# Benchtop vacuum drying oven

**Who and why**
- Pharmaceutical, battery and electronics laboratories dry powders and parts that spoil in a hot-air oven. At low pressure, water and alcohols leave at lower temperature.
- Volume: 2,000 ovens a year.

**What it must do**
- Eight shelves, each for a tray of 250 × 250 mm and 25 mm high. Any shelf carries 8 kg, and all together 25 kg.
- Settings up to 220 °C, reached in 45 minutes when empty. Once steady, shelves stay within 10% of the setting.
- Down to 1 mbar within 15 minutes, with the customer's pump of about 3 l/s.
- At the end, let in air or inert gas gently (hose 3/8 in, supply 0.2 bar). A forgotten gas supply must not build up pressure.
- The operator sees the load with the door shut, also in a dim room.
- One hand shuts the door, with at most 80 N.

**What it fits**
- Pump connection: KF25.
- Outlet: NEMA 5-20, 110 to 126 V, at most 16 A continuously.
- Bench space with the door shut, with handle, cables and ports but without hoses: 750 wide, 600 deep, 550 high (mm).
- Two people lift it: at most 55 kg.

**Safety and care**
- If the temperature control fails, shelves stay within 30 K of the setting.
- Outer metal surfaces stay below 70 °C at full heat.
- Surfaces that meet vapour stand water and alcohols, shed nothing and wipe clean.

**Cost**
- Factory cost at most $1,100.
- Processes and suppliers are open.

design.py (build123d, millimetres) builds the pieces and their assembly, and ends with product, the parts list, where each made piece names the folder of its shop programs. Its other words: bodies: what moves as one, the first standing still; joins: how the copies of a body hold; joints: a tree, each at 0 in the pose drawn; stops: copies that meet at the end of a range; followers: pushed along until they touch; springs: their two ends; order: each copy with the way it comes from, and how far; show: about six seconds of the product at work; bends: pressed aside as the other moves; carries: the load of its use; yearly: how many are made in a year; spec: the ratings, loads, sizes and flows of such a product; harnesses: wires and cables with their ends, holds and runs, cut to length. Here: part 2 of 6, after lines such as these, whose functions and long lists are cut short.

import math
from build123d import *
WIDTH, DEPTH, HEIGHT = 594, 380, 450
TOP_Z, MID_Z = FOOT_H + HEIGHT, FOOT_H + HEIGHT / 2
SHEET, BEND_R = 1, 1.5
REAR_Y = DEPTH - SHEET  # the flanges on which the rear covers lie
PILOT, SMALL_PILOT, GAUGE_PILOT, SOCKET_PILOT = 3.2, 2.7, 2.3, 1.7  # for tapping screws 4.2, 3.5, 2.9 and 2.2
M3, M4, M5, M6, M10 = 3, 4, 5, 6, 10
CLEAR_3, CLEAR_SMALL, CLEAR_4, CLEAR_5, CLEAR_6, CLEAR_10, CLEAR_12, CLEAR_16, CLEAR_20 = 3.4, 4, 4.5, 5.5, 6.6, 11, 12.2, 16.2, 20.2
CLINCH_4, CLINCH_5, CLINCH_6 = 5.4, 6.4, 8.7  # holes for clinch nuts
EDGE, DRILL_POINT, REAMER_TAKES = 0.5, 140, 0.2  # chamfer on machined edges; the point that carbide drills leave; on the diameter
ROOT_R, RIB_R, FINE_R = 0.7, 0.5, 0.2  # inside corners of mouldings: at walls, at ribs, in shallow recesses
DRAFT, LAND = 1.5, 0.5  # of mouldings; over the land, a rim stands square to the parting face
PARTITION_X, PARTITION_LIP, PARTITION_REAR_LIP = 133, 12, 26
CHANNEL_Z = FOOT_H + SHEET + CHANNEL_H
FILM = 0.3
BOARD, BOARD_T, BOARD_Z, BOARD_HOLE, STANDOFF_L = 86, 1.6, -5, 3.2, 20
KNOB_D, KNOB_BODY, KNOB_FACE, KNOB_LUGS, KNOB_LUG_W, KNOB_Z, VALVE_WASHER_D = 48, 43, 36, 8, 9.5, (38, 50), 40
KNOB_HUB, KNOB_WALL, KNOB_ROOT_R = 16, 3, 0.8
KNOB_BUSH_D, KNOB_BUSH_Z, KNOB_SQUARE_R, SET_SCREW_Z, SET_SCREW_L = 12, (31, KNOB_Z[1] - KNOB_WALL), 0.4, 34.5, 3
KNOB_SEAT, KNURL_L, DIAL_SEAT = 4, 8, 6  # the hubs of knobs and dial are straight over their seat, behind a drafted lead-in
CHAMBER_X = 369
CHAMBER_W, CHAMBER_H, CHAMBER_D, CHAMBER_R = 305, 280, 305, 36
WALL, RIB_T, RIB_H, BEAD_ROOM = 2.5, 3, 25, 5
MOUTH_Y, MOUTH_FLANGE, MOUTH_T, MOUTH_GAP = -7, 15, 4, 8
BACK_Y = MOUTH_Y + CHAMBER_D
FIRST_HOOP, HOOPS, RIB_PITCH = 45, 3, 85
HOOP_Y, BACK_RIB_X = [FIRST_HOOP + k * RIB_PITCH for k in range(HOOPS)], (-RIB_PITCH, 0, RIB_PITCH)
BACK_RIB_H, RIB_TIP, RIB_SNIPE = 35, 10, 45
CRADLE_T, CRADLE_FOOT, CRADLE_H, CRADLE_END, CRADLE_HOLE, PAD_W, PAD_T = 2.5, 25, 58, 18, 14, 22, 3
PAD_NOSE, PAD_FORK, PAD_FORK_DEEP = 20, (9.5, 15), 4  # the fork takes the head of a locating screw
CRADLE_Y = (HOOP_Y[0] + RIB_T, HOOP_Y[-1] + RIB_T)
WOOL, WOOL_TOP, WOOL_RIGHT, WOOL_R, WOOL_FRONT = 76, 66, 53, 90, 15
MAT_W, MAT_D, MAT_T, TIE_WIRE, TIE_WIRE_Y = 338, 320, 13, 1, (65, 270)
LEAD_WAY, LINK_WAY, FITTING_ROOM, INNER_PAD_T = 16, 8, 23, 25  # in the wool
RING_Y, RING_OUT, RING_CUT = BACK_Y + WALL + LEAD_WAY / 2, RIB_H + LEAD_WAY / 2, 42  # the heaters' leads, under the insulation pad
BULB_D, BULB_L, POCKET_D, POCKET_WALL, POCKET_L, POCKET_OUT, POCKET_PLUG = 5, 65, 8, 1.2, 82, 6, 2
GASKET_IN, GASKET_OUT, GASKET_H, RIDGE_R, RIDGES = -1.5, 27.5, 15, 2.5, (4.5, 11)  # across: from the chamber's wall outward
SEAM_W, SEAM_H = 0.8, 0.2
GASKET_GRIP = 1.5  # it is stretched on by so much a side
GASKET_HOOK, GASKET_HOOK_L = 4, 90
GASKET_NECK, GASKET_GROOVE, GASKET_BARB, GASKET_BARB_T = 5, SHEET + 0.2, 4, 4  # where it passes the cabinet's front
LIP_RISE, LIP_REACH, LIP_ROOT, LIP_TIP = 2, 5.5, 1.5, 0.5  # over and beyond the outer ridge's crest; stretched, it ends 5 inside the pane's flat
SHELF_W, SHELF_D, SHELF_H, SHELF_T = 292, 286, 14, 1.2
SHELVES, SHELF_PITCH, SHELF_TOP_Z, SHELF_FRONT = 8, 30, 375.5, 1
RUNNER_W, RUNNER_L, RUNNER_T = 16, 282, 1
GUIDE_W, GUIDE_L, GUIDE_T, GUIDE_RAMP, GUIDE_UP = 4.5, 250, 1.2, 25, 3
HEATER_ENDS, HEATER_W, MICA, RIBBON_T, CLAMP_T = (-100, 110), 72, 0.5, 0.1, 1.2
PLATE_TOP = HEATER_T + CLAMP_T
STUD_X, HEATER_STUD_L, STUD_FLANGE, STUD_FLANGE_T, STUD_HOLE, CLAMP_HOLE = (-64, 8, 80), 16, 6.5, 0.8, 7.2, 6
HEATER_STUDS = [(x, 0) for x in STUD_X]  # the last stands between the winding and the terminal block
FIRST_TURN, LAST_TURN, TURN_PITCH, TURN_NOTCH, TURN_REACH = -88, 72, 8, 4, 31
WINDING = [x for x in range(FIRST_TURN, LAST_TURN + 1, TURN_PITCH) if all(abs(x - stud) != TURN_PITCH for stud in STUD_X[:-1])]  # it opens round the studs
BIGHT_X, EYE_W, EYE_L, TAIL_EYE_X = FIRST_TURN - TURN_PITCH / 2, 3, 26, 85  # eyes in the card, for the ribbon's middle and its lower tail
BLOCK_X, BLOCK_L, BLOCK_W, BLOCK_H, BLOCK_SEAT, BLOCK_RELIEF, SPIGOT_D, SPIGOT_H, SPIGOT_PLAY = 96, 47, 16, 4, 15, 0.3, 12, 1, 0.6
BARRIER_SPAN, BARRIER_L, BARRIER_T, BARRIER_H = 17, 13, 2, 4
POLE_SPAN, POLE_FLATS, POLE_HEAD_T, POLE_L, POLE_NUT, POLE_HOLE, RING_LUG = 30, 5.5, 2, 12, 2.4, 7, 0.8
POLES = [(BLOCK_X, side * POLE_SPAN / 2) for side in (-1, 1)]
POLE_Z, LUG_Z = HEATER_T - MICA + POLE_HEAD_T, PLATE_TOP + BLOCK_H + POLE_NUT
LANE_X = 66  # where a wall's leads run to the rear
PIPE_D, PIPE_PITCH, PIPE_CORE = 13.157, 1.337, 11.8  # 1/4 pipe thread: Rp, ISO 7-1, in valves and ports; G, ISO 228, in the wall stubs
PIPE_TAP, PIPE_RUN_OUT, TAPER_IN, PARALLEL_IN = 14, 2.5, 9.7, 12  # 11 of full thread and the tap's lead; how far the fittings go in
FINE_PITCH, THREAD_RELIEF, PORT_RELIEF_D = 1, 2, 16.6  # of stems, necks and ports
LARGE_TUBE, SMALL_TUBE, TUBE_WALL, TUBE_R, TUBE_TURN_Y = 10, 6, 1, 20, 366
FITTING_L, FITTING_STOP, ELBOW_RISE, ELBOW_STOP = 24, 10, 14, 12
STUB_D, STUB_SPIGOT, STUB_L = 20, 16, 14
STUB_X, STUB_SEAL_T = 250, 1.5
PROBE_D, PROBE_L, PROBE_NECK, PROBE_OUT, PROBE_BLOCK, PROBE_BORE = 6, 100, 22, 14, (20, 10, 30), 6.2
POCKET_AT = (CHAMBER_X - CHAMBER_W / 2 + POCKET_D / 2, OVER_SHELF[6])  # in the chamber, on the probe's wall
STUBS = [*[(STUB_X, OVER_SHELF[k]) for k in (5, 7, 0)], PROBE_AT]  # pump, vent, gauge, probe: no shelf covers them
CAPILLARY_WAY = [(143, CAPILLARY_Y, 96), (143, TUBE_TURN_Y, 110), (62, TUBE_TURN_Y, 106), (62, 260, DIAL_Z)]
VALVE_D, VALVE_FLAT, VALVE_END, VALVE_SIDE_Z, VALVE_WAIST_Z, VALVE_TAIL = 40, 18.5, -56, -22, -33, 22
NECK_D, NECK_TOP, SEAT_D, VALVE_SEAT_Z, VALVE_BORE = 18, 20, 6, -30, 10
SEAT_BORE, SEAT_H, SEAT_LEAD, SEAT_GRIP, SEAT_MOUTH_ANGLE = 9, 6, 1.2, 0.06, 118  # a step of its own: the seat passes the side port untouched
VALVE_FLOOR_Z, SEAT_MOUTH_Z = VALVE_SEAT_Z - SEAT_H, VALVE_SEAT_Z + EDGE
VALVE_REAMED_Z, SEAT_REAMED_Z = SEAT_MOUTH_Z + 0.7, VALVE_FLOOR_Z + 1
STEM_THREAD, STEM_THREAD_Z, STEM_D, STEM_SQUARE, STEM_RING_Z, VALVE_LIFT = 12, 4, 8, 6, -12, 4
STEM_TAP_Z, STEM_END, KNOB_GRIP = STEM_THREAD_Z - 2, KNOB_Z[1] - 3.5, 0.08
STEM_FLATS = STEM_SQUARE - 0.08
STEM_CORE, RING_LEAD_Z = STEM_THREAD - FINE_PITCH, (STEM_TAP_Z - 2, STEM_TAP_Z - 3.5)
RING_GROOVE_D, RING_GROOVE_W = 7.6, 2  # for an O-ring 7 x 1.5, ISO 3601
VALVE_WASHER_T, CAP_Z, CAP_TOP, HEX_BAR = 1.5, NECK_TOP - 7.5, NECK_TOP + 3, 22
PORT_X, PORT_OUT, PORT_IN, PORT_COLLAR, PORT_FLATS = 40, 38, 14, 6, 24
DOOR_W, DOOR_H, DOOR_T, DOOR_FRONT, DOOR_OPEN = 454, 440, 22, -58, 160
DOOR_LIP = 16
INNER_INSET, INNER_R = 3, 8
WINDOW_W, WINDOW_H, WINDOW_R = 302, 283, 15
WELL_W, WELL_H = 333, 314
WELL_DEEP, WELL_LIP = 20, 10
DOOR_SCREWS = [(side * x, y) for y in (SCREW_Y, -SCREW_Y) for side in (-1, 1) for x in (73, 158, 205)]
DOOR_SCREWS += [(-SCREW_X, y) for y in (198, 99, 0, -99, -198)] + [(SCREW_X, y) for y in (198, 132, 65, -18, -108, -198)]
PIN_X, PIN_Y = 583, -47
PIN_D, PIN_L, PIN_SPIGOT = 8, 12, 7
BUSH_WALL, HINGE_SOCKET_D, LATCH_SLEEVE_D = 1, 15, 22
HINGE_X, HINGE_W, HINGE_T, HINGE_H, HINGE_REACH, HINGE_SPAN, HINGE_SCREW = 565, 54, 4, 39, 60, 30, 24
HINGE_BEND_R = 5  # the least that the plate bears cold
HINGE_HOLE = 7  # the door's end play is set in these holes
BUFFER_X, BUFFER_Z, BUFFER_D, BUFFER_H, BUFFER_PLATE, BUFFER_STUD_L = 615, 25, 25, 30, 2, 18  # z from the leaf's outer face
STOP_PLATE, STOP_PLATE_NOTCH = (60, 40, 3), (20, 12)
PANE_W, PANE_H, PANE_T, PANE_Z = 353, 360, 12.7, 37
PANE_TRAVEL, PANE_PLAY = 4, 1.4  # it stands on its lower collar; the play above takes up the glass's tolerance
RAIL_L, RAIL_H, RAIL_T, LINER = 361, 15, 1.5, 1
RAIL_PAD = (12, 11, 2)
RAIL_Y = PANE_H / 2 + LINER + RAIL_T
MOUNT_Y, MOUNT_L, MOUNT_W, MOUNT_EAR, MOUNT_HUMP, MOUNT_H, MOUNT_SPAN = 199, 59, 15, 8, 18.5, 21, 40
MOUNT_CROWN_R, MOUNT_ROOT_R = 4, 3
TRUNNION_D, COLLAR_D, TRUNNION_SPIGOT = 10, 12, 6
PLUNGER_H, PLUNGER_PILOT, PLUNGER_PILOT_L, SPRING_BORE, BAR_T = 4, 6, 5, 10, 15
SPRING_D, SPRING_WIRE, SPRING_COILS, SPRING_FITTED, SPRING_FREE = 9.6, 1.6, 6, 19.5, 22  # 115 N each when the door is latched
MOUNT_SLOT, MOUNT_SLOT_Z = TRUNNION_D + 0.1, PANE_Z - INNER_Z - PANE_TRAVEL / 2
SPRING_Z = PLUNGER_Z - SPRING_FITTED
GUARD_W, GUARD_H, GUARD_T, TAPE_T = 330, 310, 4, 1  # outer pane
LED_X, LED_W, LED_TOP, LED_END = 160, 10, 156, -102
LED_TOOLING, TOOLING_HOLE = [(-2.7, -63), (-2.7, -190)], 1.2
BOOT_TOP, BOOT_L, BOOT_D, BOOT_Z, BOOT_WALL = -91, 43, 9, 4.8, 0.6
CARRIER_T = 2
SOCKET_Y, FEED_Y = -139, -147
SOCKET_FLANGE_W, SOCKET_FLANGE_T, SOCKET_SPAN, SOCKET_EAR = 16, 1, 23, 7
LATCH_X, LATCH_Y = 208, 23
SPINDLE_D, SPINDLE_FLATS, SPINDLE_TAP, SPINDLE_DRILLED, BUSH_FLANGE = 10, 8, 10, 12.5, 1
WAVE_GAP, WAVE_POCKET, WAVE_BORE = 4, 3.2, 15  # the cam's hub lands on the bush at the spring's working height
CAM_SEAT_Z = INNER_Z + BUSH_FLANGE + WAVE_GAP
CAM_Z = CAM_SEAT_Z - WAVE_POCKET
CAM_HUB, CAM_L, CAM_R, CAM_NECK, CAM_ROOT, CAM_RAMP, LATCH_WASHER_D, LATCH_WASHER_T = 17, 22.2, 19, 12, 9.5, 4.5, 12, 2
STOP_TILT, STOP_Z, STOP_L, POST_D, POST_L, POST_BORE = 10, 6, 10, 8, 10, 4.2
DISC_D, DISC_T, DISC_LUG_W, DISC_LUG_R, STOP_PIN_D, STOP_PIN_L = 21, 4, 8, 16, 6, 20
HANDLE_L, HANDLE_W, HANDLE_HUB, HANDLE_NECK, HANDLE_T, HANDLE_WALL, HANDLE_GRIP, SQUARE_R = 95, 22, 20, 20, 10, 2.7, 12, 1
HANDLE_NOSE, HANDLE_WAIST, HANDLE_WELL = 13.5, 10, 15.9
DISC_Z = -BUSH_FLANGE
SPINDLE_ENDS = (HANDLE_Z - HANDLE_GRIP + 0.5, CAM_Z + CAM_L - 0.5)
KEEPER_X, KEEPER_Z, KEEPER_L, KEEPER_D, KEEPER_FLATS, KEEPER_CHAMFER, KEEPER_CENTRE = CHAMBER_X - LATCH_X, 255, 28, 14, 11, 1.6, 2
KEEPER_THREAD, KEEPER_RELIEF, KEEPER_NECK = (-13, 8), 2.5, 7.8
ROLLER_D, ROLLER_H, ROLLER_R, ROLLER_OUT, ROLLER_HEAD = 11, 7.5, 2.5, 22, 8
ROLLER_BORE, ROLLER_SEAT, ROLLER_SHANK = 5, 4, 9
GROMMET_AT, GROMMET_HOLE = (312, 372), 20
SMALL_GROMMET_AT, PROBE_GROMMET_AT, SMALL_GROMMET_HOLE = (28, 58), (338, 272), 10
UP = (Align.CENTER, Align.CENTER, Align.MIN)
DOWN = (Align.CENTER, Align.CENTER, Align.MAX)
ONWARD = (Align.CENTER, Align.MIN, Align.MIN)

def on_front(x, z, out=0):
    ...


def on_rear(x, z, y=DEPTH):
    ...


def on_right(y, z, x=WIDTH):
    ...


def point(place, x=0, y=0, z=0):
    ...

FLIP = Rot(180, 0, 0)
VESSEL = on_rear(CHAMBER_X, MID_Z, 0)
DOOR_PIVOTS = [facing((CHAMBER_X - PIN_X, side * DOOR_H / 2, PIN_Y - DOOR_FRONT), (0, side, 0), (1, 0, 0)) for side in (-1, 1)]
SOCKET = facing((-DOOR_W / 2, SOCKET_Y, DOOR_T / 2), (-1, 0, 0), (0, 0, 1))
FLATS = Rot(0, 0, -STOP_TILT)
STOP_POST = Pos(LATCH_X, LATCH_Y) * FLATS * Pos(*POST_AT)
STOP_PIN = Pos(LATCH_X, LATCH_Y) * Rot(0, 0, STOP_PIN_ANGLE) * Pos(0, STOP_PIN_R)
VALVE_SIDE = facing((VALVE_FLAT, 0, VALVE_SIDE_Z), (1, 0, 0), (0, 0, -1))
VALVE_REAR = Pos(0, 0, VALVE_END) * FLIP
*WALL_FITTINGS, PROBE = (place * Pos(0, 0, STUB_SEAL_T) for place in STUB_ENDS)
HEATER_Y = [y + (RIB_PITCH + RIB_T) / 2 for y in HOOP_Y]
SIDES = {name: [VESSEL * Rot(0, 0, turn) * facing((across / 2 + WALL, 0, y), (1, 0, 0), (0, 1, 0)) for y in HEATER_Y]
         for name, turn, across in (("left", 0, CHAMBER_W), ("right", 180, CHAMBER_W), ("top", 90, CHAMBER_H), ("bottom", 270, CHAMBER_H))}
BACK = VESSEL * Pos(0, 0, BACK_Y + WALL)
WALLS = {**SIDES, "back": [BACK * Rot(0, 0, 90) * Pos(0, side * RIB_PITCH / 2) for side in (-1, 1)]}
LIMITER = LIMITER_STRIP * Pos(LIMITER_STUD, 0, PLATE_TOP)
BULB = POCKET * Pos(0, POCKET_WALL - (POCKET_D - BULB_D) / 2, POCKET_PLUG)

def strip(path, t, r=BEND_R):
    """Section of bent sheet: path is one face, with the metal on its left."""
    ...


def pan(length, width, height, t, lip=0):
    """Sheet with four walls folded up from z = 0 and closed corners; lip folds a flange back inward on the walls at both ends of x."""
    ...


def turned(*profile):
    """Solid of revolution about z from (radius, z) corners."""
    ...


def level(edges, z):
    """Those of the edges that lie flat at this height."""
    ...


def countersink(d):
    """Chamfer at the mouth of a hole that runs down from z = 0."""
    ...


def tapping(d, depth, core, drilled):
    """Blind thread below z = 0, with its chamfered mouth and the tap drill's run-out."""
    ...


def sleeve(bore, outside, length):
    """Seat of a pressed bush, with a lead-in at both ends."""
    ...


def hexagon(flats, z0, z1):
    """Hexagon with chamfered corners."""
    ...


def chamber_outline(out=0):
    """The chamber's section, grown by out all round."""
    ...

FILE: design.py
def make_runner():
    """Channel whose web lies on a heated side wall; each of its two flanges carries a shelf."""
    low = -SHELF_PITCH - RUNNER_T
    with BuildPart() as runner:
        extrude(strip([(RUNNER_W, 0), (0, 0), (0, low), (RUNNER_W, low)], RUNNER_T, RUNNER_T), amount=RUNNER_L / 2, both=True)
    return runner.part


def shelf_guide(width):
    """Stands on edge along a shelf's side, with 2 of play; its ends ramp out to nothing, so that no corner catches."""
    half = GUIDE_L / 2
    with BuildPart() as guide:
        with BuildSketch():
            Polygon((0, -half), (width, GUIDE_RAMP - half), (width, half - GUIDE_RAMP), (0, half), align=None)
        extrude(amount=GUIDE_T)
    return guide.part


def make_wall_guide():
    return shelf_guide(GUIDE_W)


def make_runner_guide():
    return shelf_guide(GUIDE_W - RUNNER_T)


def make_probe_block():
    """Welded on the left wall over a heater, in line with the probe's stub: the probe's tip lies in it, and reads the wall that heats the shelves."""
    with BuildPart() as block:
        with Locations((PROBE_OUT, 0)):
            Box(*PROBE_BLOCK, align=(Align.MAX, Align.CENTER, Align.MIN))
        Hole(PROBE_BORE / 2)
        add(Pos(0, 0, PROBE_BLOCK[2]) * countersink(PROBE_BORE), mode=Mode.SUBTRACT)
    return block.part


def make_shelf():
    """A pan, open upward; its floor lies flat on the runners and takes their heat."""
    return pan(SHELF_W, SHELF_D, SHELF_H, SHELF_T)


def make_wall_stub():
    r, spigot = STUB_D / 2, STUB_SPIGOT / 2
    with BuildPart() as stub:  # G 1/4 through, with a face for a copper ring
        add(turned((0, -WALL), (spigot, -WALL), (spigot, 0), (r, 0), (r, STUB_L - EDGE), (r - EDGE, STUB_L), (0, STUB_L)))
        Hole(PIPE_D / 2)
        add(Pos(0, 0, STUB_L) * countersink(PIPE_D), mode=Mode.SUBTRACT)
    return stub.part


def make_bulb_pocket():
    """Welded through the vessel's back and along the inside of its left wall; the thermostat's bulb slides in from the rear, outside the vacuum."""
    return make_ring(POCKET_D - 2 * POCKET_WALL, POCKET_D, POCKET_L)


def make_pocket_plug():
    """Shuts the pocket's inner end, which lies on z = 0."""
    r, spigot, long = POCKET_D / 2, POCKET_D / 2 - POCKET_WALL - 0.1, POCKET_PLUG
    return turned((0, -long), (r - EDGE, -long), (r, EDGE - long), (r, 0), (spigot, 0), (spigot, long - EDGE), (spigot - EDGE, long), (0, long))


def heater_outline(out=0):
    with BuildSketch() as outline:
        with Locations((sum(HEATER_ENDS) / 2, 0)):
            RectangleRounded(HEATER_ENDS[1] - HEATER_ENDS[0] + 2 * out, HEATER_W + 2 * out, 3)
    return outline.sketch


def make_heater_backing():
    """Mica between the winding and the vessel."""
    with BuildPart() as backing:
        extrude(heater_outline(), amount=MICA)
        with Locations(*HEATER_STUDS):
            Hole(STUD_HOLE / 2)
    return backing.part


def make_heater_cover():
    with BuildPart() as cover:
        add(make_heater_backing())
        with Locations(*POLES):
            Hole(POLE_HOLE / 2)
    return cover.part


def make_heater_card():
    """The winding's former: a notch in both edges for each turn, an eye that anchors the ribbon, one that lets its lower tail up, and room under the poles."""
    with BuildPart() as card:
        add(make_heater_cover())
        with BuildSketch():
            with Locations(*[(x, side * HEATER_W / 2) for x in WINDING for side in (-1, 1)]):
                Rectangle(TURN_NOTCH, HEATER_W - 2 * TURN_REACH)
            with Locations((BIGHT_X - EYE_W / 2, 0)):
                Rectangle(EYE_W, EYE_L)
            with Locations((TAIL_EYE_X - EYE_W / 2, POLE_SPAN / 2)):
                Rectangle(EYE_W, TURN_NOTCH)
        extrude(amount=MICA, mode=Mode.SUBTRACT)
    return card.part


def make_heater(width):
    """Resistance ribbon, doubled and wound on the card, so that both tails end on top, under the poles; the card lies on z = 0."""
    half, pole, tip = width / 2, POLE_SPAN / 2, BLOCK_X + POLE_FLATS / 2
    bight = half * TURN_REACH / (FIRST_TURN - BIGHT_X)
    tails = ([(LAST_TURN - half, tip, -pole), (TAIL_EYE_X, tip, pole)], [(LAST_TURN - half, TAIL_EYE_X, pole)])
    with BuildPart() as ribbon:
        for side, z, ends in zip((1, -1), (MICA, -RIBBON_T), tails):
            reach = side * TURN_REACH
            with BuildSketch(Plane.XY.offset(z)):
                for x0, x1 in zip(WINDING, WINDING[1:]):
                    Polygon(*[(x0 - half, -reach), (x0 + half, -reach), (x1 + half, reach), (x1 - half, reach)][::side], align=None)
                Polygon(*[(FIRST_TURN + half, reach), (FIRST_TURN - half, reach), (BIGHT_X, side * bight), (BIGHT_X, -side * bight)][::side], align=None)
                with Locations((LAST_TURN, -side * (TURN_REACH + pole) / 2)):
                    Rectangle(width, TURN_REACH - pole)
                for x0, x1, y in ends:
                    with Locations(((x0 + x1) / 2, y)):
                        Rectangle(x1 - x0, width)
            extrude(amount=RIBBON_T)
        with BuildSketch(Plane.XY.offset(-RIBBON_T)):  # round the card's edges and through its eyes
            with Locations(*[(x, side * (TURN_REACH + RIBBON_T / 2)) for x in WINDING for side in (-1, 1)]):
                Rectangle(width, RIBBON_T)
            with Locations((BIGHT_X - RIBBON_T / 2, 0)):
                Rectangle(RIBBON_T, 2 * bight)
            with Locations((TAIL_EYE_X - RIBBON_T / 2, pole)):
                Rectangle(RIBBON_T, width)
        extrude(amount=MICA + 2 * RIBBON_T)
    return ribbon.part


def make_heater_block():
    """Steatite. Only its seat, right under its own nut, lies on the clamp plate at z = 0, so that a block warped in firing isn't bent.

    Two spigots key it in the plate; the poles' heads lie in their hexagon pockets, which take the nuts' torque.
    """
    with BuildPart() as block:
        with BuildSketch(Plane.XY.offset(BLOCK_RELIEF)):
            RectangleRounded(BLOCK_W, BLOCK_L, 3)
        extrude(amount=BLOCK_H - BLOCK_RELIEF)
        chamfer(level(block.edges(), BLOCK_H), EDGE)
        Box(BLOCK_W, BLOCK_SEAT, BLOCK_RELIEF, align=UP)
        with Locations((0, 0, BLOCK_RELIEF)), GridLocations(0, POLE_SPAN, 1, 2):
            Cylinder(SPIGOT_D / 2, BLOCK_RELIEF + SPIGOT_H, align=DOWN)
        with BuildSketch(Plane.XY.offset(BLOCK_H)):  # barriers between the lugs and the earthed stud
            with GridLocations(0, BARRIER_SPAN, 1, 2):
                SlotOverall(BARRIER_L, BARRIER_T)
        extrude(amount=BARRIER_H)
        fillet(level(block.edges(Select.LAST), BLOCK_H), RIB_R)
        with BuildSketch(Plane.XY.offset(POLE_Z - PLATE_TOP)):
            with GridLocations(0, POLE_SPAN, 1, 2):
                RegularPolygon(POLE_FLATS / 2 + 0.1, 6, major_radius=False)
        extrude(amount=-POLE_HEAD_T, mode=Mode.SUBTRACT)
        with GridLocations(0, POLE_SPAN / 2, 1, 3):
            Hole(CLEAR_3 / 2)
    return block.part


def make_clamp_plate():
    """Stainless like the wall: it grows as the wall does, and keeps its strength and the washers' preload when hot."""
    with BuildPart() as plate:
        extrude(heater_outline(), amount=CLAMP_T)
        with Locations(*HEATER_STUDS):
            Hole(CLAMP_HOLE / 2)
        with Locations(*POLES):
            Hole((SPIGOT_D + SPIGOT_PLAY) / 2)
        with Locations((BLOCK_X, 0)):
            Hole(M3 / 2)
    return plate.part


def heater_room():
    """What a strip, its nuts and its terminals press out of the wool."""
    with BuildPart() as room:
        extrude(heater_outline(1), amount=HEATER_STUD_L + 1, both=True)
        with Locations((LANE_X - LEAD_WAY / 2, 0)):
            Box(HEATER_ENDS[1] - LANE_X + LEAD_WAY, HEATER_W, HEATER_STUD_L + LINK_WAY, align=(Align.MIN, Align.CENTER, Align.MIN))
    return room.part


def wool_outline(out=0):
    with BuildSketch() as outline:
        with Locations(((WOOL - WOOL_RIGHT) / 2, 0)):
            RectangleRounded(CHAMBER_W + WOOL + WOOL_RIGHT + 2 * (WALL + out), CHAMBER_H + 2 * (WALL + WOOL_TOP + out), WOOL_R + out)
    return outline.sketch


def make_wool_wrap(keep):
    """Half of the blanket round the vessel, as it lies over hoops, cradles, heaters and their leads."""
    rear, room = BACK_Y + WALL, heater_room()
    with BuildPart() as wrap:
        with BuildSketch(Plane.XY.offset(WOOL_FRONT)):
            add(wool_outline())
            add(chamber_outline(WALL), mode=Mode.SUBTRACT)
        extrude(amount=rear - WOOL_FRONT)
        for y in HOOP_Y:
            extrude(Pos(0, 0, y - BEAD_ROOM) * chamber_outline(WALL + RIB_H), amount=RIB_T + 2 * BEAD_ROOM, mode=Mode.SUBTRACT)
        with Locations(*[(0, CHANNEL_Z - MID_Z, y) for y in CRADLE_Y]):
            Box(WIDTH, PAD_T + CRADLE_H, CRADLE_T, align=ONWARD, mode=Mode.SUBTRACT)
            with Locations((0, 0, CRADLE_HOLE)):
                Box(WIDTH, 10, 2 * PAD_NOSE, align=(Align.CENTER, Align.MIN, Align.CENTER), mode=Mode.SUBTRACT)
        with Locations(*[VESSEL.inverse() * place for strips in SIDES.values() for place in strips]):
            add(room, mode=Mode.SUBTRACT)
        with Locations(*[VESSEL.inverse() * strips[0] for strips in SIDES.values()]):
            with Locations((LANE_X, -POLE_SPAN)):
                Box(LEAD_WAY, rear, RIB_H + LEAD_WAY, align=ONWARD, mode=Mode.SUBTRACT)
            with Locations((BLOCK_X, 0)):
                Box(LINK_WAY, HEATER_Y[-1] - HEATER_Y[0], RING_OUT + LINK_WAY / 2, align=ONWARD, mode=Mode.SUBTRACT)
        with Locations(*[VESSEL.inverse() * strips[-1] * Pos(LANE_X, HEATER_W / 2) for strips in SIDES.values()]):
            Box(3 * LEAD_WAY, 2 * LEAD_WAY, RIB_H + LEAD_WAY, align=UP, mode=Mode.SUBTRACT)
        with Locations(VESSEL.inverse() * LIMITER):
            Box(LANE_X, POLE_SPAN + LEAD_WAY, RING_OUT, align=(Align.MIN, Align.CENTER, Align.MIN), mode=Mode.SUBTRACT)
        split(bisect_by=Plane.YZ, keep=keep)
    return wrap.part


def make_tie_wire():
    with BuildPart() as wire:
        with BuildSketch(Plane.XZ.shift_origin((CHAMBER_W / 2 + WALL + WOOL + TIE_WIRE / 2, 0, 0))):
            Circle(TIE_WIRE / 2)
        sweep(path=wool_outline(TIE_WIRE / 2).wire())
    return wire.part


def make_wool_mat():
    """Fills the room behind the cabinet's rear flanges."""
    with BuildPart() as mat:
        Box(MAT_W, MAT_D, MAT_T, align=ONWARD)
    return mat.part


def make_wool_pad(keep):
    """One of two blankets behind the vessel. The heaters' leads run round under the inner one; the outer one lies over the tubes and their nuts."""
    room, rear = heater_room(), BACK_Y + WALL
    beds = [(*run[1:3], d + 1, INNER_PAD_T) for run, d in ((VACUUM_RUN, LARGE_TUBE), (VENT_RUN, SMALL_TUBE), (GAUGE_RUN, SMALL_TUBE))]
    beds += [(point(PROBE, z=PROBE_NECK + LEAD_WAY), (PARTITION_X, *PROBE_GROMMET_AT), LINK_WAY, INNER_PAD_T), (CAPILLARY_WAY[0], point(BULB), BULB_D, 0)]
    with BuildPart() as pad:
        extrude(wool_outline(), amount=REAR_Y - rear)
        for (x, y, z), (far_x, _, far_z), width, floor in beds:
            with BuildSketch(Plane.XY.offset(floor)):
                SlotCenterPoint((CHAMBER_X - (x + far_x) / 2, (z + far_z) / 2 - MID_Z), (CHAMBER_X - x, z - MID_Z), width)
            extrude(amount=y + width / 2 - rear - floor, mode=Mode.SUBTRACT)
        with Locations(*[(CHAMBER_X - x, z - MID_Z) for x, z in STUBS]):
            Cylinder(FITTING_ROOM / 2, STUB_L + STUB_SEAL_T + FITTING_L, align=UP, mode=Mode.SUBTRACT)
        with Locations((CHAMBER_X - POCKET_AT[0], POCKET_AT[1] - MID_Z)):
            Cylinder(POCKET_D / 2 + BEAD_ROOM, POCKET_OUT + 1, align=UP, mode=Mode.SUBTRACT)
        with Locations(*[(x, 0) for x in BACK_RIB_X]):
            Box(RIB_T + 2 * BEAD_ROOM, CHAMBER_H + 2 * BEAD_ROOM, BACK_RIB_H, align=UP, mode=Mode.SUBTRACT)
        with Locations(*[BACK.inverse() * place for place in WALLS["back"]]):
            add(room, mode=Mode.SUBTRACT)
        with Locations((0, BLOCK_X)):
            Box(RIB_PITCH, LINK_WAY, BACK_RIB_H + LEAD_WAY, align=UP, mode=Mode.SUBTRACT)
        with BuildSketch():
            add(chamber_outline(WALL + RIB_H + LEAD_WAY))
            add(chamber_outline(WALL + LEAD_WAY), mode=Mode.SUBTRACT)
            with Locations((0, BLOCK_X)):
                Rectangle(2 * RIB_PITCH, CHAMBER_H / 2 + RIB_H - BLOCK_X, align=(Align.CENTER, Align.MIN))
        extrude(amount=LEAD_WAY, mode=Mode.SUBTRACT)
        with Locations((CHAMBER_X - PARTITION_X, GROMMET_AT[1] - MID_Z)):
            Box(2 * (WOOL - LEAD_WAY), 3 * GROMMET_HOLE, 2 * LEAD_WAY, align=UP, mode=Mode.SUBTRACT)
        split(bisect_by=Plane.XY.offset(INNER_PAD_T), keep=keep)
    return pad.part


def make_gasket():
    """Its channel grips the mouth flange. Its heel lies on the cabinet at z = 0 and hooks behind the opening's edge all round, like a grommet:
    the hot ring grows into that hold. A thin lip follows the latched pane; two ridges over the flange then carry the air's load.

    Heat-stabilised silicone of 60 Shore A: 30 N lay the lip flat, and the air's 10 kN on the pane squeeze the rest by a fifth.
    """
    face, grip, opening, crest = -MOUTH_Y, MOUTH_FLANGE - GASKET_GRIP, MOUTH_FLANGE + MOUTH_GAP, GASKET_H + RIDGE_R
    barb, sole = opening + GASKET_BARB, -GASKET_GROOVE - GASKET_BARB_T
    across = Plane.XZ.shift_origin((CHAMBER_W / 2, 0, 0))
    heel = [(grip, 0), (opening - GASKET_NECK, -GASKET_GROOVE), (opening - GASKET_NECK, sole), (opening - 1, sole), (barb, -GASKET_GROOVE - 1),
            (barb, -GASKET_GROOVE), (opening, -GASKET_GROOVE), (opening, 0)]
    with BuildPart() as gasket:
        with BuildSketch(across) as section:
            Polygon((GASKET_IN, 1), (0, 1), (0, face), (grip, face), *heel, (GASKET_OUT, 0), (GASKET_OUT, GASKET_H), (GASKET_IN, GASKET_H), align=None)
            fillet(section.vertices().sort_by_distance((GASKET_OUT, GASKET_H))[0], 8)
            fillet(section.vertices().sort_by_distance((GASKET_IN, GASKET_H))[0], 4)
            with Locations(*[(at, GASKET_H) for at in RIDGES]):
                Circle(RIDGE_R)
            with Locations((RIDGES[1], crest)):  # the lip leans outward, so that the air presses it on the glass
                Polygon((0, -1), (0, -1 - LIP_ROOT), (LIP_REACH, LIP_RISE - LIP_TIP), (LIP_REACH, LIP_RISE), (LIP_REACH - LIP_TIP, LIP_RISE), align=None)
        sweep(path=chamber_outline().wire())
        with BuildSketch(across):  # the seam, dressed flush on both crests
            add(section.sketch_local)
            offset(amount=SEAM_H)
            with Locations((0, face + 1)):
                Rectangle(3 * GASKET_OUT, GASKET_H + RIDGE_R / 2 - face - 1, align=(Align.CENTER, Align.MIN), mode=Mode.INTERSECT)
        extrude(amount=SEAM_W / 2, both=True)
        for plane, half in ((Plane.XZ, CHAMBER_W / 2), (Plane.YZ, CHAMBER_H / 2)):  # a lug on each side hooks behind the flange
            root, tip = half + MOUTH_FLANGE, half + MOUTH_FLANGE - GASKET_HOOK
            with BuildSketch(plane):
                Polygon((root, 0), (root, face - MOUTH_T), (tip, face - MOUTH_T), (tip, face - MOUTH_T - 1), align=None)
                mirror(about=Plane.YZ)
            extrude(amount=GASKET_HOOK_L / 2, both=True)
    return gasket.part


# Door

def make_door_pan():
    with BuildPart() as door:
        add(pan(DOOR_W, DOOR_H, DOOR_T, SHEET, DOOR_LIP))
        with BuildSketch():
            RectangleRounded(WINDOW_W, WINDOW_H, WINDOW_R)
            with Locations((LATCH_X, LATCH_Y)):
                Circle(SPINDLE_D / 2 + 1.1)
            with Locations(STOP_PIN):
                Circle(STOP_PIN_D / 2 + 0.1)
        extrude(amount=SHEET, mode=Mode.SUBTRACT)
        with BuildSketch(Plane.XY.offset(DOOR_T)):
            with Locations(*DOOR_SCREWS):
                Circle(SMALL_PILOT / 2)
            with Locations((LATCH_X, LATCH_Y)):  # room for the latch sleeve
                RectangleRounded(LATCH_SLEEVE_D + 1, LATCH_SLEEVE_D + 2, 3)
        extrude(amount=-SHEET, mode=Mode.SUBTRACT)
        with Locations(*DOOR_PIVOTS):
            Hole(PIN_D / 2 + 1.1, SHEET)
        with Locations(SOCKET):
            Hole(CLEAR_12 / 2, SHEET)
            with GridLocations(0, SOCKET_SPAN, 1, 2):
                Hole(SOCKET_PILOT / 2, SHEET)
    return door.part


def make_door_lip():
    """Welded along the pan's upper or lower wall, where the brake's punch can't fold a lip."""
    with BuildPart() as lip:
        with BuildSketch():
            with Locations((0, DOOR_H / 2 - SHEET)):
                Rectangle(DOOR_W - 2 * DOOR_LIP - 1, DOOR_LIP - SHEET, align=(Align.CENTER, Align.MAX))
            with Locations((0, MOUNT_Y)):
                RectangleRounded(MOUNT_L + 4, MOUNT_W + 3, 1.5, mode=Mode.SUBTRACT)
        extrude(amount=SHEET)
        with Locations(*DOOR_SCREWS):
            Hole(SMALL_PILOT / 2)
    return lip.part


def make_inner_panel():
    with BuildPart() as panel:
        with BuildSketch():
            RectangleRounded(DOOR_W - 2 * INNER_INSET, DOOR_H - 2 * INNER_INSET, INNER_R)
            RectangleRounded(WELL_W, WELL_H, 1, mode=Mode.SUBTRACT)
        extrude(amount=SHEET)
        with Locations(*DOOR_SCREWS):
            Hole(CLEAR_SMALL / 2)
        with GridLocations(0, 2 * MOUNT_Y, 1, 2):
            Hole(SPRING_BORE / 2 + 0.25)
        with GridLocations(MOUNT_SPAN, 2 * MOUNT_Y, 2, 2):
            Hole(CLEAR_6 / 2)
        with Locations((LATCH_X, LATCH_Y)):
            Hole(SPINDLE_D / 2 + 1.1)
        with Locations(STOP_POST):
            Hole(CLINCH_4 / 2)
    return panel.part


def well_angle(length):
    """Lines the window's well; its lip is spot-welded behind the inner panel, on z = 0."""
    with BuildPart() as angle:
        extrude(Plane.YZ * strip([(WELL_LIP, 0), (0, 0), (0, -WELL_DEEP)], SHEET), amount=length / 2, both=True)
    return angle.part


def make_well_sill():
    return well_angle(WELL_W)


def make_well_side():
    with BuildPart() as side:
        add(well_angle(WELL_H))
        with Locations(on_front(FEED_Y, -DOOR_T / 2)):  # for the lights' feed
            Hole(SMALL_GROMMET_HOLE / 2)
    return side.part


def make_hinge_socket():
    return sleeve(PIN_D + 2 * BUSH_WALL, HINGE_SOCKET_D, PIN_L)


def make_stop_plate():
    """Backs the door's skin where the buffer meets it. Its edges x = 0 and y = 0 are welded to the pan's walls; the notch takes the hinge socket."""
    with BuildPart() as plate:
        with BuildSketch():
            Rectangle(*STOP_PLATE[:2], align=Align.MIN)
            RectangleRounded(*(2 * size for size in STOP_PLATE_NOTCH), 2, mode=Mode.SUBTRACT)
        extrude(amount=STOP_PLATE[2] / 2, both=True)
    return plate.part


def make_latch_sleeve():
    return sleeve(SPINDLE_D + 2 * BUSH_WALL, LATCH_SLEEVE_D, DOOR_T - SHEET)


def make_mount_bar():
    with BuildPart() as bar:
        Box(MOUNT_L, MOUNT_W, BAR_T, align=DOWN)
        with GridLocations(MOUNT_SPAN, 0, 2, 1):
            Hole(M6 / 2)
            add(countersink(M6), mode=Mode.SUBTRACT)
        Hole(SPRING_BORE / 2, DOOR_T - SPRING_Z)
        add(countersink(SPRING_BORE), mode=Mode.SUBTRACT)
    return bar.part


def make_glazing_tape():
    with BuildPart() as tape:
        with BuildSketch():
            Rectangle(GUARD_W, GUARD_H)
            RectangleRounded(WINDOW_W + 10, WINDOW_H + 10, 3, mode=Mode.SUBTRACT)
        extrude(amount=TAPE_T)
    return tape.part


def make_outer_pane():
    with BuildPart() as pane:
        Box(GUARD_W, GUARD_H, GUARD_T, align=DOWN)
    return pane.part


def make_sealing_pane():
    with BuildPart() as pane:
        Box(PANE_W, PANE_H, PANE_T)
        chamfer(pane.edges(), 1)
    return pane.part


def make_glass_rail():
    with BuildPart() as rail:
        add(pan(RAIL_L, PANE_T + 2 * (LINER + RAIL_T), RAIL_H, RAIL_T))
        Hole(TRUNNION_SPIGOT / 2 + 0.1)  # the trunnion is plug-welded here
    return rail.part


def make_rail_liner():
    with BuildPart() as liner:
        with BuildSketch(Plane.YZ) as section:
            Rectangle(PANE_T + 2 * LINER, RAIL_H - RAIL_T, align=(Align.CENTER, Align.MIN))
            fillet(section.vertices().group_by(Axis.Y)[0], BEND_R)
            with Locations((0, LINER)):
                Rectangle(PANE_T, RAIL_H, align=(Align.CENTER, Align.MIN), mode=Mode.SUBTRACT)
        extrude(amount=PANE_W / 2, both=True)
    return liner.part


def make_rail_pad():
    """Stuck into each end of a rail, it centres the pane within 0.5 and keeps the glass off the steel."""
    with BuildPart() as pad:
        with BuildSketch():
            RectangleRounded(*RAIL_PAD[:2], 1)
        extrude(amount=RAIL_PAD[2])
    return pad.part


def make_trunnion():
    r, collar = TRUNNION_D / 2, MOUNT_Y - MOUNT_W / 2 - RAIL_Y - PANE_PLAY / 2
    spigot, end = TRUNNION_SPIGOT / 2, collar + MOUNT_W - 0.5
    return turned((0, -RAIL_T), (spigot, -RAIL_T), (spigot, 0), (COLLAR_D / 2, 0), (COLLAR_D / 2, collar), (r, collar),
                  (r, end - EDGE), (r - EDGE, end), (0, end))


def make_glass_mount():
    """The trunnion turns and floats in the slot; the plunger reaches it from below."""
    with BuildPart() as mount:
        with BuildSketch(Plane.XZ) as section:
            Rectangle(MOUNT_L, MOUNT_EAR, align=(Align.CENTER, Align.MIN))
            Rectangle(MOUNT_HUMP, MOUNT_H, align=(Align.CENTER, Align.MIN))
            fillet(section.vertices().group_by(Axis.Y)[-1], MOUNT_CROWN_R)
            fillet(section.vertices().group_by(Axis.Y)[1].sort_by(Axis.X)[1:3], MOUNT_ROOT_R)
            with Locations((0, MOUNT_SLOT_Z)):
                SlotOverall(TRUNNION_D + PANE_TRAVEL, MOUNT_SLOT, rotation=90, mode=Mode.SUBTRACT)
        extrude(amount=MOUNT_W / 2, both=True)
        with GridLocations(MOUNT_SPAN, 0, 2, 1):
            Hole(CLEAR_6 / 2)
        Cylinder(SPRING_BORE / 2, MOUNT_SLOT_Z, align=UP, mode=Mode.SUBTRACT)
    return mount.part

def make_plunger():
    """Its pilot stands in the spring, its head bears on the trunnion."""
    r, pilot, tip = SPRING_BORE / 2 - 0.15, PLUNGER_PILOT / 2, -PLUNGER_PILOT_L
    return turned((0, tip), (pilot - EDGE, tip), (pilot, tip + EDGE), (pilot, 0), (r, 0), (r, PLUNGER_H - 0.3), (r - 0.3, PLUNGER_H), (0, PLUNGER_H))


def make_pane_spring():
    return make_ring(SPRING_D - 2 * SPRING_WIRE, SPRING_D, SPRING_FITTED)


def make_lower_hinge():
    """Its back lies on y = 0, the leaf's outer face on z = 0. A buffer on the back's wing stops the door at 180 degrees, clear of the light's conduit."""
    buffer = (BUFFER_X - HINGE_X, BUFFER_Z)
    with BuildPart() as hinge:
        extrude(Plane.YZ * strip([(-HINGE_REACH, 0), (0, 0), (0, HINGE_H)], HINGE_T, HINGE_BEND_R), amount=HINGE_W / 2, both=True)
        fillet([*hinge.edges().filter_by(Axis.Z).group_by(Axis.Y)[0], hinge.edges().filter_by(Axis.Y).group_by(Axis.Z)[-1].sort_by(Axis.X)[0]], 2)
        with BuildSketch(Plane.XZ):
            SlotCenterPoint((HINGE_W / 2, BUFFER_Z), buffer, 2 * (HINGE_H - BUFFER_Z))
            with Locations(buffer):
                Circle(CLEAR_6 / 2, mode=Mode.SUBTRACT)
        extrude(amount=HINGE_T)
        with Locations(*[on_front(side * HINGE_SPAN / 2, HINGE_SCREW) for side in (-1, 1)]):
            Hole(HINGE_HOLE / 2)
        with Locations((PIN_X - HINGE_X, PIN_Y)):
            Hole(PIN_SPIGOT / 2)
    return hinge.part


def make_upper_hinge():
    with BuildPart() as hinge:
        add(make_lower_hinge())
        mirror(about=Plane.XY, mode=Mode.REPLACE)
    return hinge.part


def make_hinge_pin():
    """Spigot and shoulder stand it square in the leaf; the chamfer at the spigot's end takes the weld."""
    r, spigot = PIN_D / 2 - 0.025, PIN_SPIGOT / 2 - 0.01
    return turned((0, -HINGE_T), (spigot - 1, -HINGE_T), (spigot, 1 - HINGE_T), (spigot, 0), (r, 0), (r, PIN_L - 1), (r - 0.6, PIN_L), (0, PIN_L))


def make_led_carrier():
    with BuildPart() as carrier:
        Box(LED_W, LED_TOP - BOOT_TOP - 1, CARRIER_T, align=(Align.CENTER, Align.MAX, Align.MIN))
    return carrier.part


def make_led_strip():
    with BuildPart() as board:
        Box(LED_W, LED_TOP - LED_END, BOARD_T, align=(Align.CENTER, Align.MAX, Align.MIN))
        with Locations(*LED_TOOLING):
            Hole(TOOLING_HOLE / 2)
    return board.part


# Latch

def spindle_square():
    with BuildSketch() as square:
        RectangleRounded(SPINDLE_FLATS, SPINDLE_FLATS, SQUARE_R, rotation=-STOP_TILT)
    return square.sketch


def make_handle():
    """Die-cast lever, cored from the door's side; the hub's face is z = 0, the lever hangs along -y."""
    r, nose, well = HANDLE_HUB / 2, HANDLE_NOSE / 2, HANDLE_WELL / 2
    with BuildPart() as handle:
        with BuildSketch(Plane.XY.offset(-HANDLE_NECK)):
            with Locations((0, -HANDLE_L / 2)):
                SlotCenterToCenter(HANDLE_L, HANDLE_W, rotation=90)
        extrude(amount=-HANDLE_T, taper=2)
        fillet(handle.edges().group_by(Axis.Z)[0], 3)
        with BuildSketch(Plane.XZ) as hub:  # stepped, so that its wall is even
            steps = [(nose + 0.3, -HANDLE_WAIST), (r - 0.4, -HANDLE_WAIST - 1)]
            Polygon((0, 0), (0, -HANDLE_NECK), (r, -HANDLE_NECK), *steps[::-1], (nose, 0), align=None)
            fillet([hub.vertices().sort_by_distance(step)[0] for step in steps], 1.5)
        revolve(axis=Axis.Z)
        fillet(level(handle.edges(), -HANDLE_NECK).filter_by(GeomType.CIRCLE).sort_by(SortBy.RADIUS)[0], ROOT_R)
        with BuildSketch(Plane.XY.offset(-HANDLE_NECK)) as pocket:
            with Locations((0, -HANDLE_L / 2)):
                SlotCenterToCenter(HANDLE_L, HANDLE_W - 2 * HANDLE_WALL, rotation=90)
            Circle(HANDLE_W / 2, mode=Mode.SUBTRACT)
            fillet(pocket.vertices().group_by(Axis.Y)[-1], 1)
        extrude(amount=HANDLE_WALL - HANDLE_T, taper=DRAFT, mode=Mode.SUBTRACT)
        fillet(handle.edges(Select.LAST).group_by(Axis.Z)[0], ROOT_R)
        with Locations((0, 0, -HANDLE_GRIP)):
            Cone(well, well - 0.5, HANDLE_NECK + HANDLE_T - HANDLE_GRIP, align=DOWN, mode=Mode.SUBTRACT)
        fillet(handle.edges(Select.LAST).group_by(Axis.Z)[-1], 0.5)
        extrude(spindle_square(), amount=-HANDLE_GRIP, mode=Mode.SUBTRACT)
    return handle.part


def make_stop_disc():
    """Turns with the handle and carries the latch's pull to the outer bush; its lug meets the stop pin at both ends of the turn."""
    with BuildPart() as disc:
        with BuildSketch():
            Circle(DISC_D / 2)
            RectangleRounded(DISC_LUG_W, DISC_LUG_R, 2, align=(Align.CENTER, Align.MIN))
            add(spindle_square(), mode=Mode.SUBTRACT)
        extrude(amount=DISC_T)
    return disc.part


def make_stop_pin():
    with BuildPart() as pin:  # welded along the latch sleeve
        Cylinder(STOP_PIN_D / 2, STOP_PIN_L, align=UP)
        chamfer(pin.edges().filter_by(GeomType.CIRCLE), EDGE)
    return pin.part


def make_latch_spindle():
    """Four flats and a tapped hole at each end, for stop disc, handle and cam; the ends are turned down, so that they pass the bushes."""
    (outer, inner), journal, corner = SPINDLE_ENDS, SPINDLE_D / 2 - 0.025, SPINDLE_D / 2 - 0.2
    with BuildPart() as spindle:
        add(turned((0, outer), (corner, outer), (corner, DISC_Z), (journal, DISC_Z + EDGE), (journal, CAM_SEAT_Z - EDGE), (corner, CAM_SEAT_Z),
                   (corner, inner), (0, inner)))
        for shoulder, tip in ((DISC_Z, outer), (CAM_SEAT_Z, inner)):
            with BuildSketch(Plane.XY.offset(shoulder)):
                Circle(SPINDLE_D)
                Rectangle(SPINDLE_FLATS - 0.05, SPINDLE_FLATS - 0.05, mode=Mode.SUBTRACT)
            extrude(amount=tip - shoulder, mode=Mode.SUBTRACT)
        with Locations(Pos(0, 0, inner), Pos(0, 0, outer) * FLIP):
            add(tapping(M5, SPINDLE_TAP, 4.2, SPINDLE_DRILLED), mode=Mode.SUBTRACT)
    return spindle.part


def make_latch_cam():
    """Hub with a quarter fan on a neck; the fan's ramps ride up behind the keeper's roller."""
    face = -DOOR_FRONT - ROLLER_OUT + ROLLER_D / 2 - CAM_Z
    tip = CAM_R * math.sin(math.radians(45))
    with BuildPart() as cam:
        with BuildSketch(Plane.XY.offset(face)) as fan:
            Circle(CAM_R)
            Polygon((0, 0), (-CAM_R - 1, -CAM_R - 1), (CAM_R + 1, -CAM_R - 1), align=None, mode=Mode.INTERSECT)
            Rectangle(2 * CAM_R, 2 * CAM_ROOT, mode=Mode.SUBTRACT)
            Rectangle(CAM_NECK, CAM_ROOT, align=(Align.CENTER, Align.MAX))
            fillet([fan.vertices().sort_by_distance((side * CAM_NECK / 2, -CAM_ROOT))[0] for side in (-1, 1)], 1)
        extrude(amount=CAM_L - face)
        with BuildSketch(Plane.XZ):
            Polygon((-tip - 1, face + CAM_RAMP), (-3, face), (3, face), (tip + 1, face + CAM_RAMP), (tip + 1, CAM_L), (-tip - 1, CAM_L), align=None)
        extrude(amount=CAM_R + 1, mode=Mode.INTERSECT)
        Cylinder(CAM_HUB / 2, CAM_L, align=UP)
        Cylinder(WAVE_BORE / 2, WAVE_POCKET, align=UP, mode=Mode.SUBTRACT)  # seat of the wave spring
        extrude(spindle_square(), amount=CAM_L, mode=Mode.SUBTRACT)
        with Locations(FLATS * on_rear(0, STOP_Z, CAM_HUB / 2)):
            Hole(M3 / 2, CAM_HUB / 2)
    return cam.part


def make_stop_post():
    with BuildPart() as post:
        Cylinder(POST_D / 2, POST_L, align=UP)
        chamfer(post.edges().filter_by(GeomType.CIRCLE), 0.2)
        Hole(POST_BORE / 2)
    return post.part


def make_keeper():
    """M10 stud with a squared head; screwed in or out, it sets the gasket's preload."""
    (start, end), r, neck = KEEPER_THREAD, KEEPER_D / 2, KEEPER_NECK / 2
    head = end + KEEPER_RELIEF
    with BuildPart() as keeper:
        add(turned((0, start), (M10 / 2 - 1, start), (M10 / 2, start + 1), (M10 / 2, end), (neck, end), (neck, head),
                   (r, head), (r, KEEPER_L - KEEPER_CHAMFER), (r - KEEPER_CHAMFER, KEEPER_L), (0, KEEPER_L)))
        Box(KEEPER_FLATS, KEEPER_FLATS, 2 * KEEPER_L, mode=Mode.INTERSECT)
        with Locations((0, 0, KEEPER_L)):
            Cone(0, KEEPER_CENTRE / 2, KEEPER_CENTRE / 2, align=DOWN, mode=Mode.SUBTRACT)
        with Locations(on_rear(0, ROLLER_OUT, KEEPER_FLATS / 2)):
            Hole(ROLLER_SEAT / 2)
    return keeper.part


def make_keeper_roller():
    with BuildPart() as roller:
        Cylinder(ROLLER_D / 2, ROLLER_H, align=UP)
        fillet(roller.edges().filter_by(GeomType.CIRCLE), ROLLER_R)
        Hole(ROLLER_BORE / 2)
    return roller.part


def make_roller_pin():
    shank, journal, head, neck = ROLLER_SEAT / 2 + 0.015, ROLLER_BORE / 2 - 0.025, ROLLER_HEAD / 2, ROLLER_H + 0.2
    return turned((0, -ROLLER_SHANK), (shank - 0.3, -ROLLER_SHANK), (shank, 0.6 - ROLLER_SHANK), (shank, 0), (journal, 0), (journal, neck),
                  (head, neck), (head, neck + 1), (head - EDGE, neck + 1 + EDGE), (0, neck + 1 + EDGE))


# Valves, ports and tubes

def make_valve_body():
    """Angle valve: the rear port leads under the seat, the side port over it. The panel's face is z = 0."""
    r, neck, tail, bore, shoulder = VALVE_D / 2, NECK_D / 2, VALVE_TAIL / 2, VALVE_BORE / 2, -FILM - SHEET
    core, drilled, seat, floor = STEM_CORE / 2, bore - REAMER_TAKES / 2, SEAT_BORE / 2, (SEAT_BORE - REAMER_TAKES) / 2
    lead = (drilled - seat) / math.tan(math.radians(SEAT_MOUTH_ANGLE / 2))
    with BuildPart() as body:
        add(turned((0, VALVE_END), (tail - EDGE, VALVE_END), (tail, VALVE_END + EDGE), (tail, VALVE_WAIST_Z), (r - EDGE, VALVE_WAIST_Z),
                   (r, VALVE_WAIST_Z + EDGE), (r, shoulder - EDGE), (r - EDGE, shoulder), (neck, shoulder),
                   (neck, NECK_TOP - 0.7), (neck - 0.7, NECK_TOP), (0, NECK_TOP)))
        # Stem thread; lead-in and bore for the O-ring; lead-in and bore for the seat
        add(turned((0, NECK_TOP), (STEM_THREAD / 2 + EDGE, NECK_TOP), (STEM_THREAD / 2, NECK_TOP - EDGE), (STEM_THREAD / 2, STEM_TAP_Z), (core, STEM_TAP_Z),
                   (core, RING_LEAD_Z[0]), (bore, RING_LEAD_Z[1]), (bore, VALVE_REAMED_Z), (drilled, VALVE_REAMED_Z), (drilled, SEAT_MOUTH_Z),
                   (seat, SEAT_MOUTH_Z - lead), (seat, SEAT_REAMED_Z), (floor, SEAT_REAMED_Z), (floor, VALVE_FLOOR_Z), (0, VALVE_FLOOR_Z)), mode=Mode.SUBTRACT)
        Hole(SEAT_D / 2)
        Box(2 * VALVE_FLAT, 2 * VALVE_D, -2 * VALVE_END, mode=Mode.INTERSECT)  # spanner flats
        with Locations(VALVE_REAR, VALVE_SIDE):
            add(tapping(PIPE_D, PIPE_TAP, PIPE_CORE, PIPE_TAP + PIPE_RUN_OUT), mode=Mode.SUBTRACT)
    return body.part


def make_valve_seat():
    """Soft seat, pressed down on the bore's floor at z = 0; the stem's cone beds into it. A screw draws it out for renewal."""
    r, lead, hole = (SEAT_BORE + SEAT_GRIP) / 2, SEAT_BORE / 2 - REAMER_TAKES, SEAT_D / 2
    return turned((hole, 0), (lead, 0), (lead, SEAT_LEAD), (r, SEAT_LEAD + 1), (r, SEAT_H), (hole, SEAT_H))


def valve_stem(cone):
    """Stem as it stands when shut; cone is the half angle of its tip. Hard-chromed and polished; thread and O-ring run in PFPE vacuum grease."""
    slope, top, ring = math.tan(math.radians(cone)), NECK_TOP - VALVE_LIFT, STEM_RING_Z
    tip, shoulder = VALVE_SEAT_Z - 2 / slope, VALVE_SEAT_Z + 0.5 / slope
    needle, piston, screw, groove, half = SEAT_D / 2 + 0.5, VALVE_BORE / 2 - 0.04, STEM_THREAD / 2, RING_GROOVE_D / 2, RING_GROOVE_W / 2
    with BuildPart() as stem:
        add(turned((0, tip), (SEAT_D / 2 - 2, tip), (needle, shoulder), (needle, ring - 3), (piston - EDGE, ring - 3), (piston, ring - 3 + EDGE),
                   (piston, ring - half), (groove, ring - half), (groove, ring + half), (piston, ring + half), (piston, STEM_THREAD_Z),
                   (screw, STEM_THREAD_Z + 1), (screw, top - 0.7), (screw - 0.7, top), (STEM_D / 2, top), (STEM_D / 2, STEM_END - 1),
                   (STEM_D / 2 - 1.2, STEM_END), (0, STEM_END)))
        with BuildSketch(Plane.XY.offset(KNOB_BUSH_Z[0])):
            Circle(STEM_D)
            Rectangle(STEM_FLATS, STEM_FLATS, mode=Mode.SUBTRACT)
        extrude(amount=STEM_END - KNOB_BUSH_Z[0], mode=Mode.SUBTRACT)
    return stem.part


def make_vacuum_stem():
    return valve_stem(45)


def make_vent_needle():
    return valve_stem(12)


def make_valve_cap():
    with BuildPart() as cap:  # stops the stem when it is wide open
        add(hexagon(HEX_BAR, CAP_Z, CAP_TOP))
        Cylinder(NECK_D / 2, NECK_TOP, align=UP, mode=Mode.SUBTRACT)
        add(Pos(0, 0, CAP_Z) * FLIP * countersink(NECK_D), mode=Mode.SUBTRACT)
        with Locations((0, 0, NECK_TOP)):
            Cylinder(NECK_D / 2 + 0.15, THREAD_RELIEF, align=DOWN, mode=Mode.SUBTRACT)
        Hole(STEM_D / 2 + 0.1)
    return cap.part


def make_valve_washer():
    return make_ring(NECK_D + 0.5, VALVE_WASHER_D, VALVE_WASHER_T)


def make_valve_knob():
    """Domed hand wheel with eight lugs, cored from behind; its hub takes a knurled bush."""
    r, face, hub, (low, top) = KNOB_D / 2, KNOB_FACE / 2, KNOB_HUB / 2, KNOB_Z
    skirt, under, step = KNOB_BODY / 2 - 2, top - KNOB_WALL, (face + 0.4, top - 2.2)
    roots = [(skirt - 0.4, under - 1.7), (hub + 0.3, under)]  # of rim and hub
    with BuildPart() as knob:
        with BuildSketch(Plane.XY.offset(low + LAND)) as plan:
            Circle(KNOB_BODY / 2)
            with PolarLocations(r, KNOB_LUGS):
                Rectangle(8, KNOB_LUG_W)
            fillet([corner for corner in plan.vertices() if math.hypot(corner.X, corner.Y) < r], 1.2)
        extrude(amount=top - low, taper=DRAFT)
        extrude(plan.sketch, amount=-LAND)
        with BuildSketch(Plane.XZ) as section:
            with BuildLine():
                Polyline((face, top - 1.5), step, (r - 4.5, step[1]))
                RadiusArc((r - 4.5, step[1]), (r - 0.2, top - 6), 4.4)
                Polyline((r - 0.2, top - 6), (r, low + LAND), (r, low), (skirt, low), *roots, (hub, low), (0, low), (0, top))
                TangentArc((0, top), (face, top - 1.5), tangent=(1, 0))
            make_face()
            fillet([section.vertices().sort_by_distance(root)[0] for root in (*roots, step)], KNOB_ROOT_R)
        revolve(axis=Axis.Z, mode=Mode.INTERSECT)
        with BuildSketch(Plane.XY.offset(under - KNOB_SEAT)) as seat:
            Circle((KNOB_BUSH_D - KNOB_GRIP) / 2)
        extrude(amount=KNOB_SEAT, mode=Mode.SUBTRACT)
        fillet(level(knob.edges(Select.LAST), under), ROOT_R)
        extrude(seat.sketch, amount=low - top, taper=-DRAFT, mode=Mode.SUBTRACT)
    return knob.part


def make_knob_bush():
    """Its knurl is pressed hot into the knob; its square drives the stem, on which a set screw holds it."""
    with BuildPart() as bush:
        with Locations((0, 0, KNOB_BUSH_Z[0])):
            Cylinder(KNOB_BUSH_D / 2, KNOB_BUSH_Z[1] - KNOB_BUSH_Z[0], align=UP)
        chamfer(bush.edges().filter_by(GeomType.CIRCLE), EDGE)
        with BuildSketch():
            RectangleRounded(STEM_SQUARE, STEM_SQUARE, KNOB_SQUARE_R)
        extrude(amount=KNOB_BUSH_Z[1], mode=Mode.SUBTRACT)
        with Locations(on_right(0, SET_SCREW_Z, KNOB_BUSH_D / 2)):
            Hole(M3 / 2, KNOB_BUSH_D / 2)
    return bush.part


def port_neck():
    """What passes through the rear panel at z = 0: M18x1, with a relief under the collar."""
    r, relief = NECK_D / 2, PORT_RELIEF_D / 2
    return turned((0, -PORT_IN), (relief, -PORT_IN), (r, 0.7 - PORT_IN), (r, -THREAD_RELIEF), (relief, -THREAD_RELIEF), (relief, 0), (0, 0))
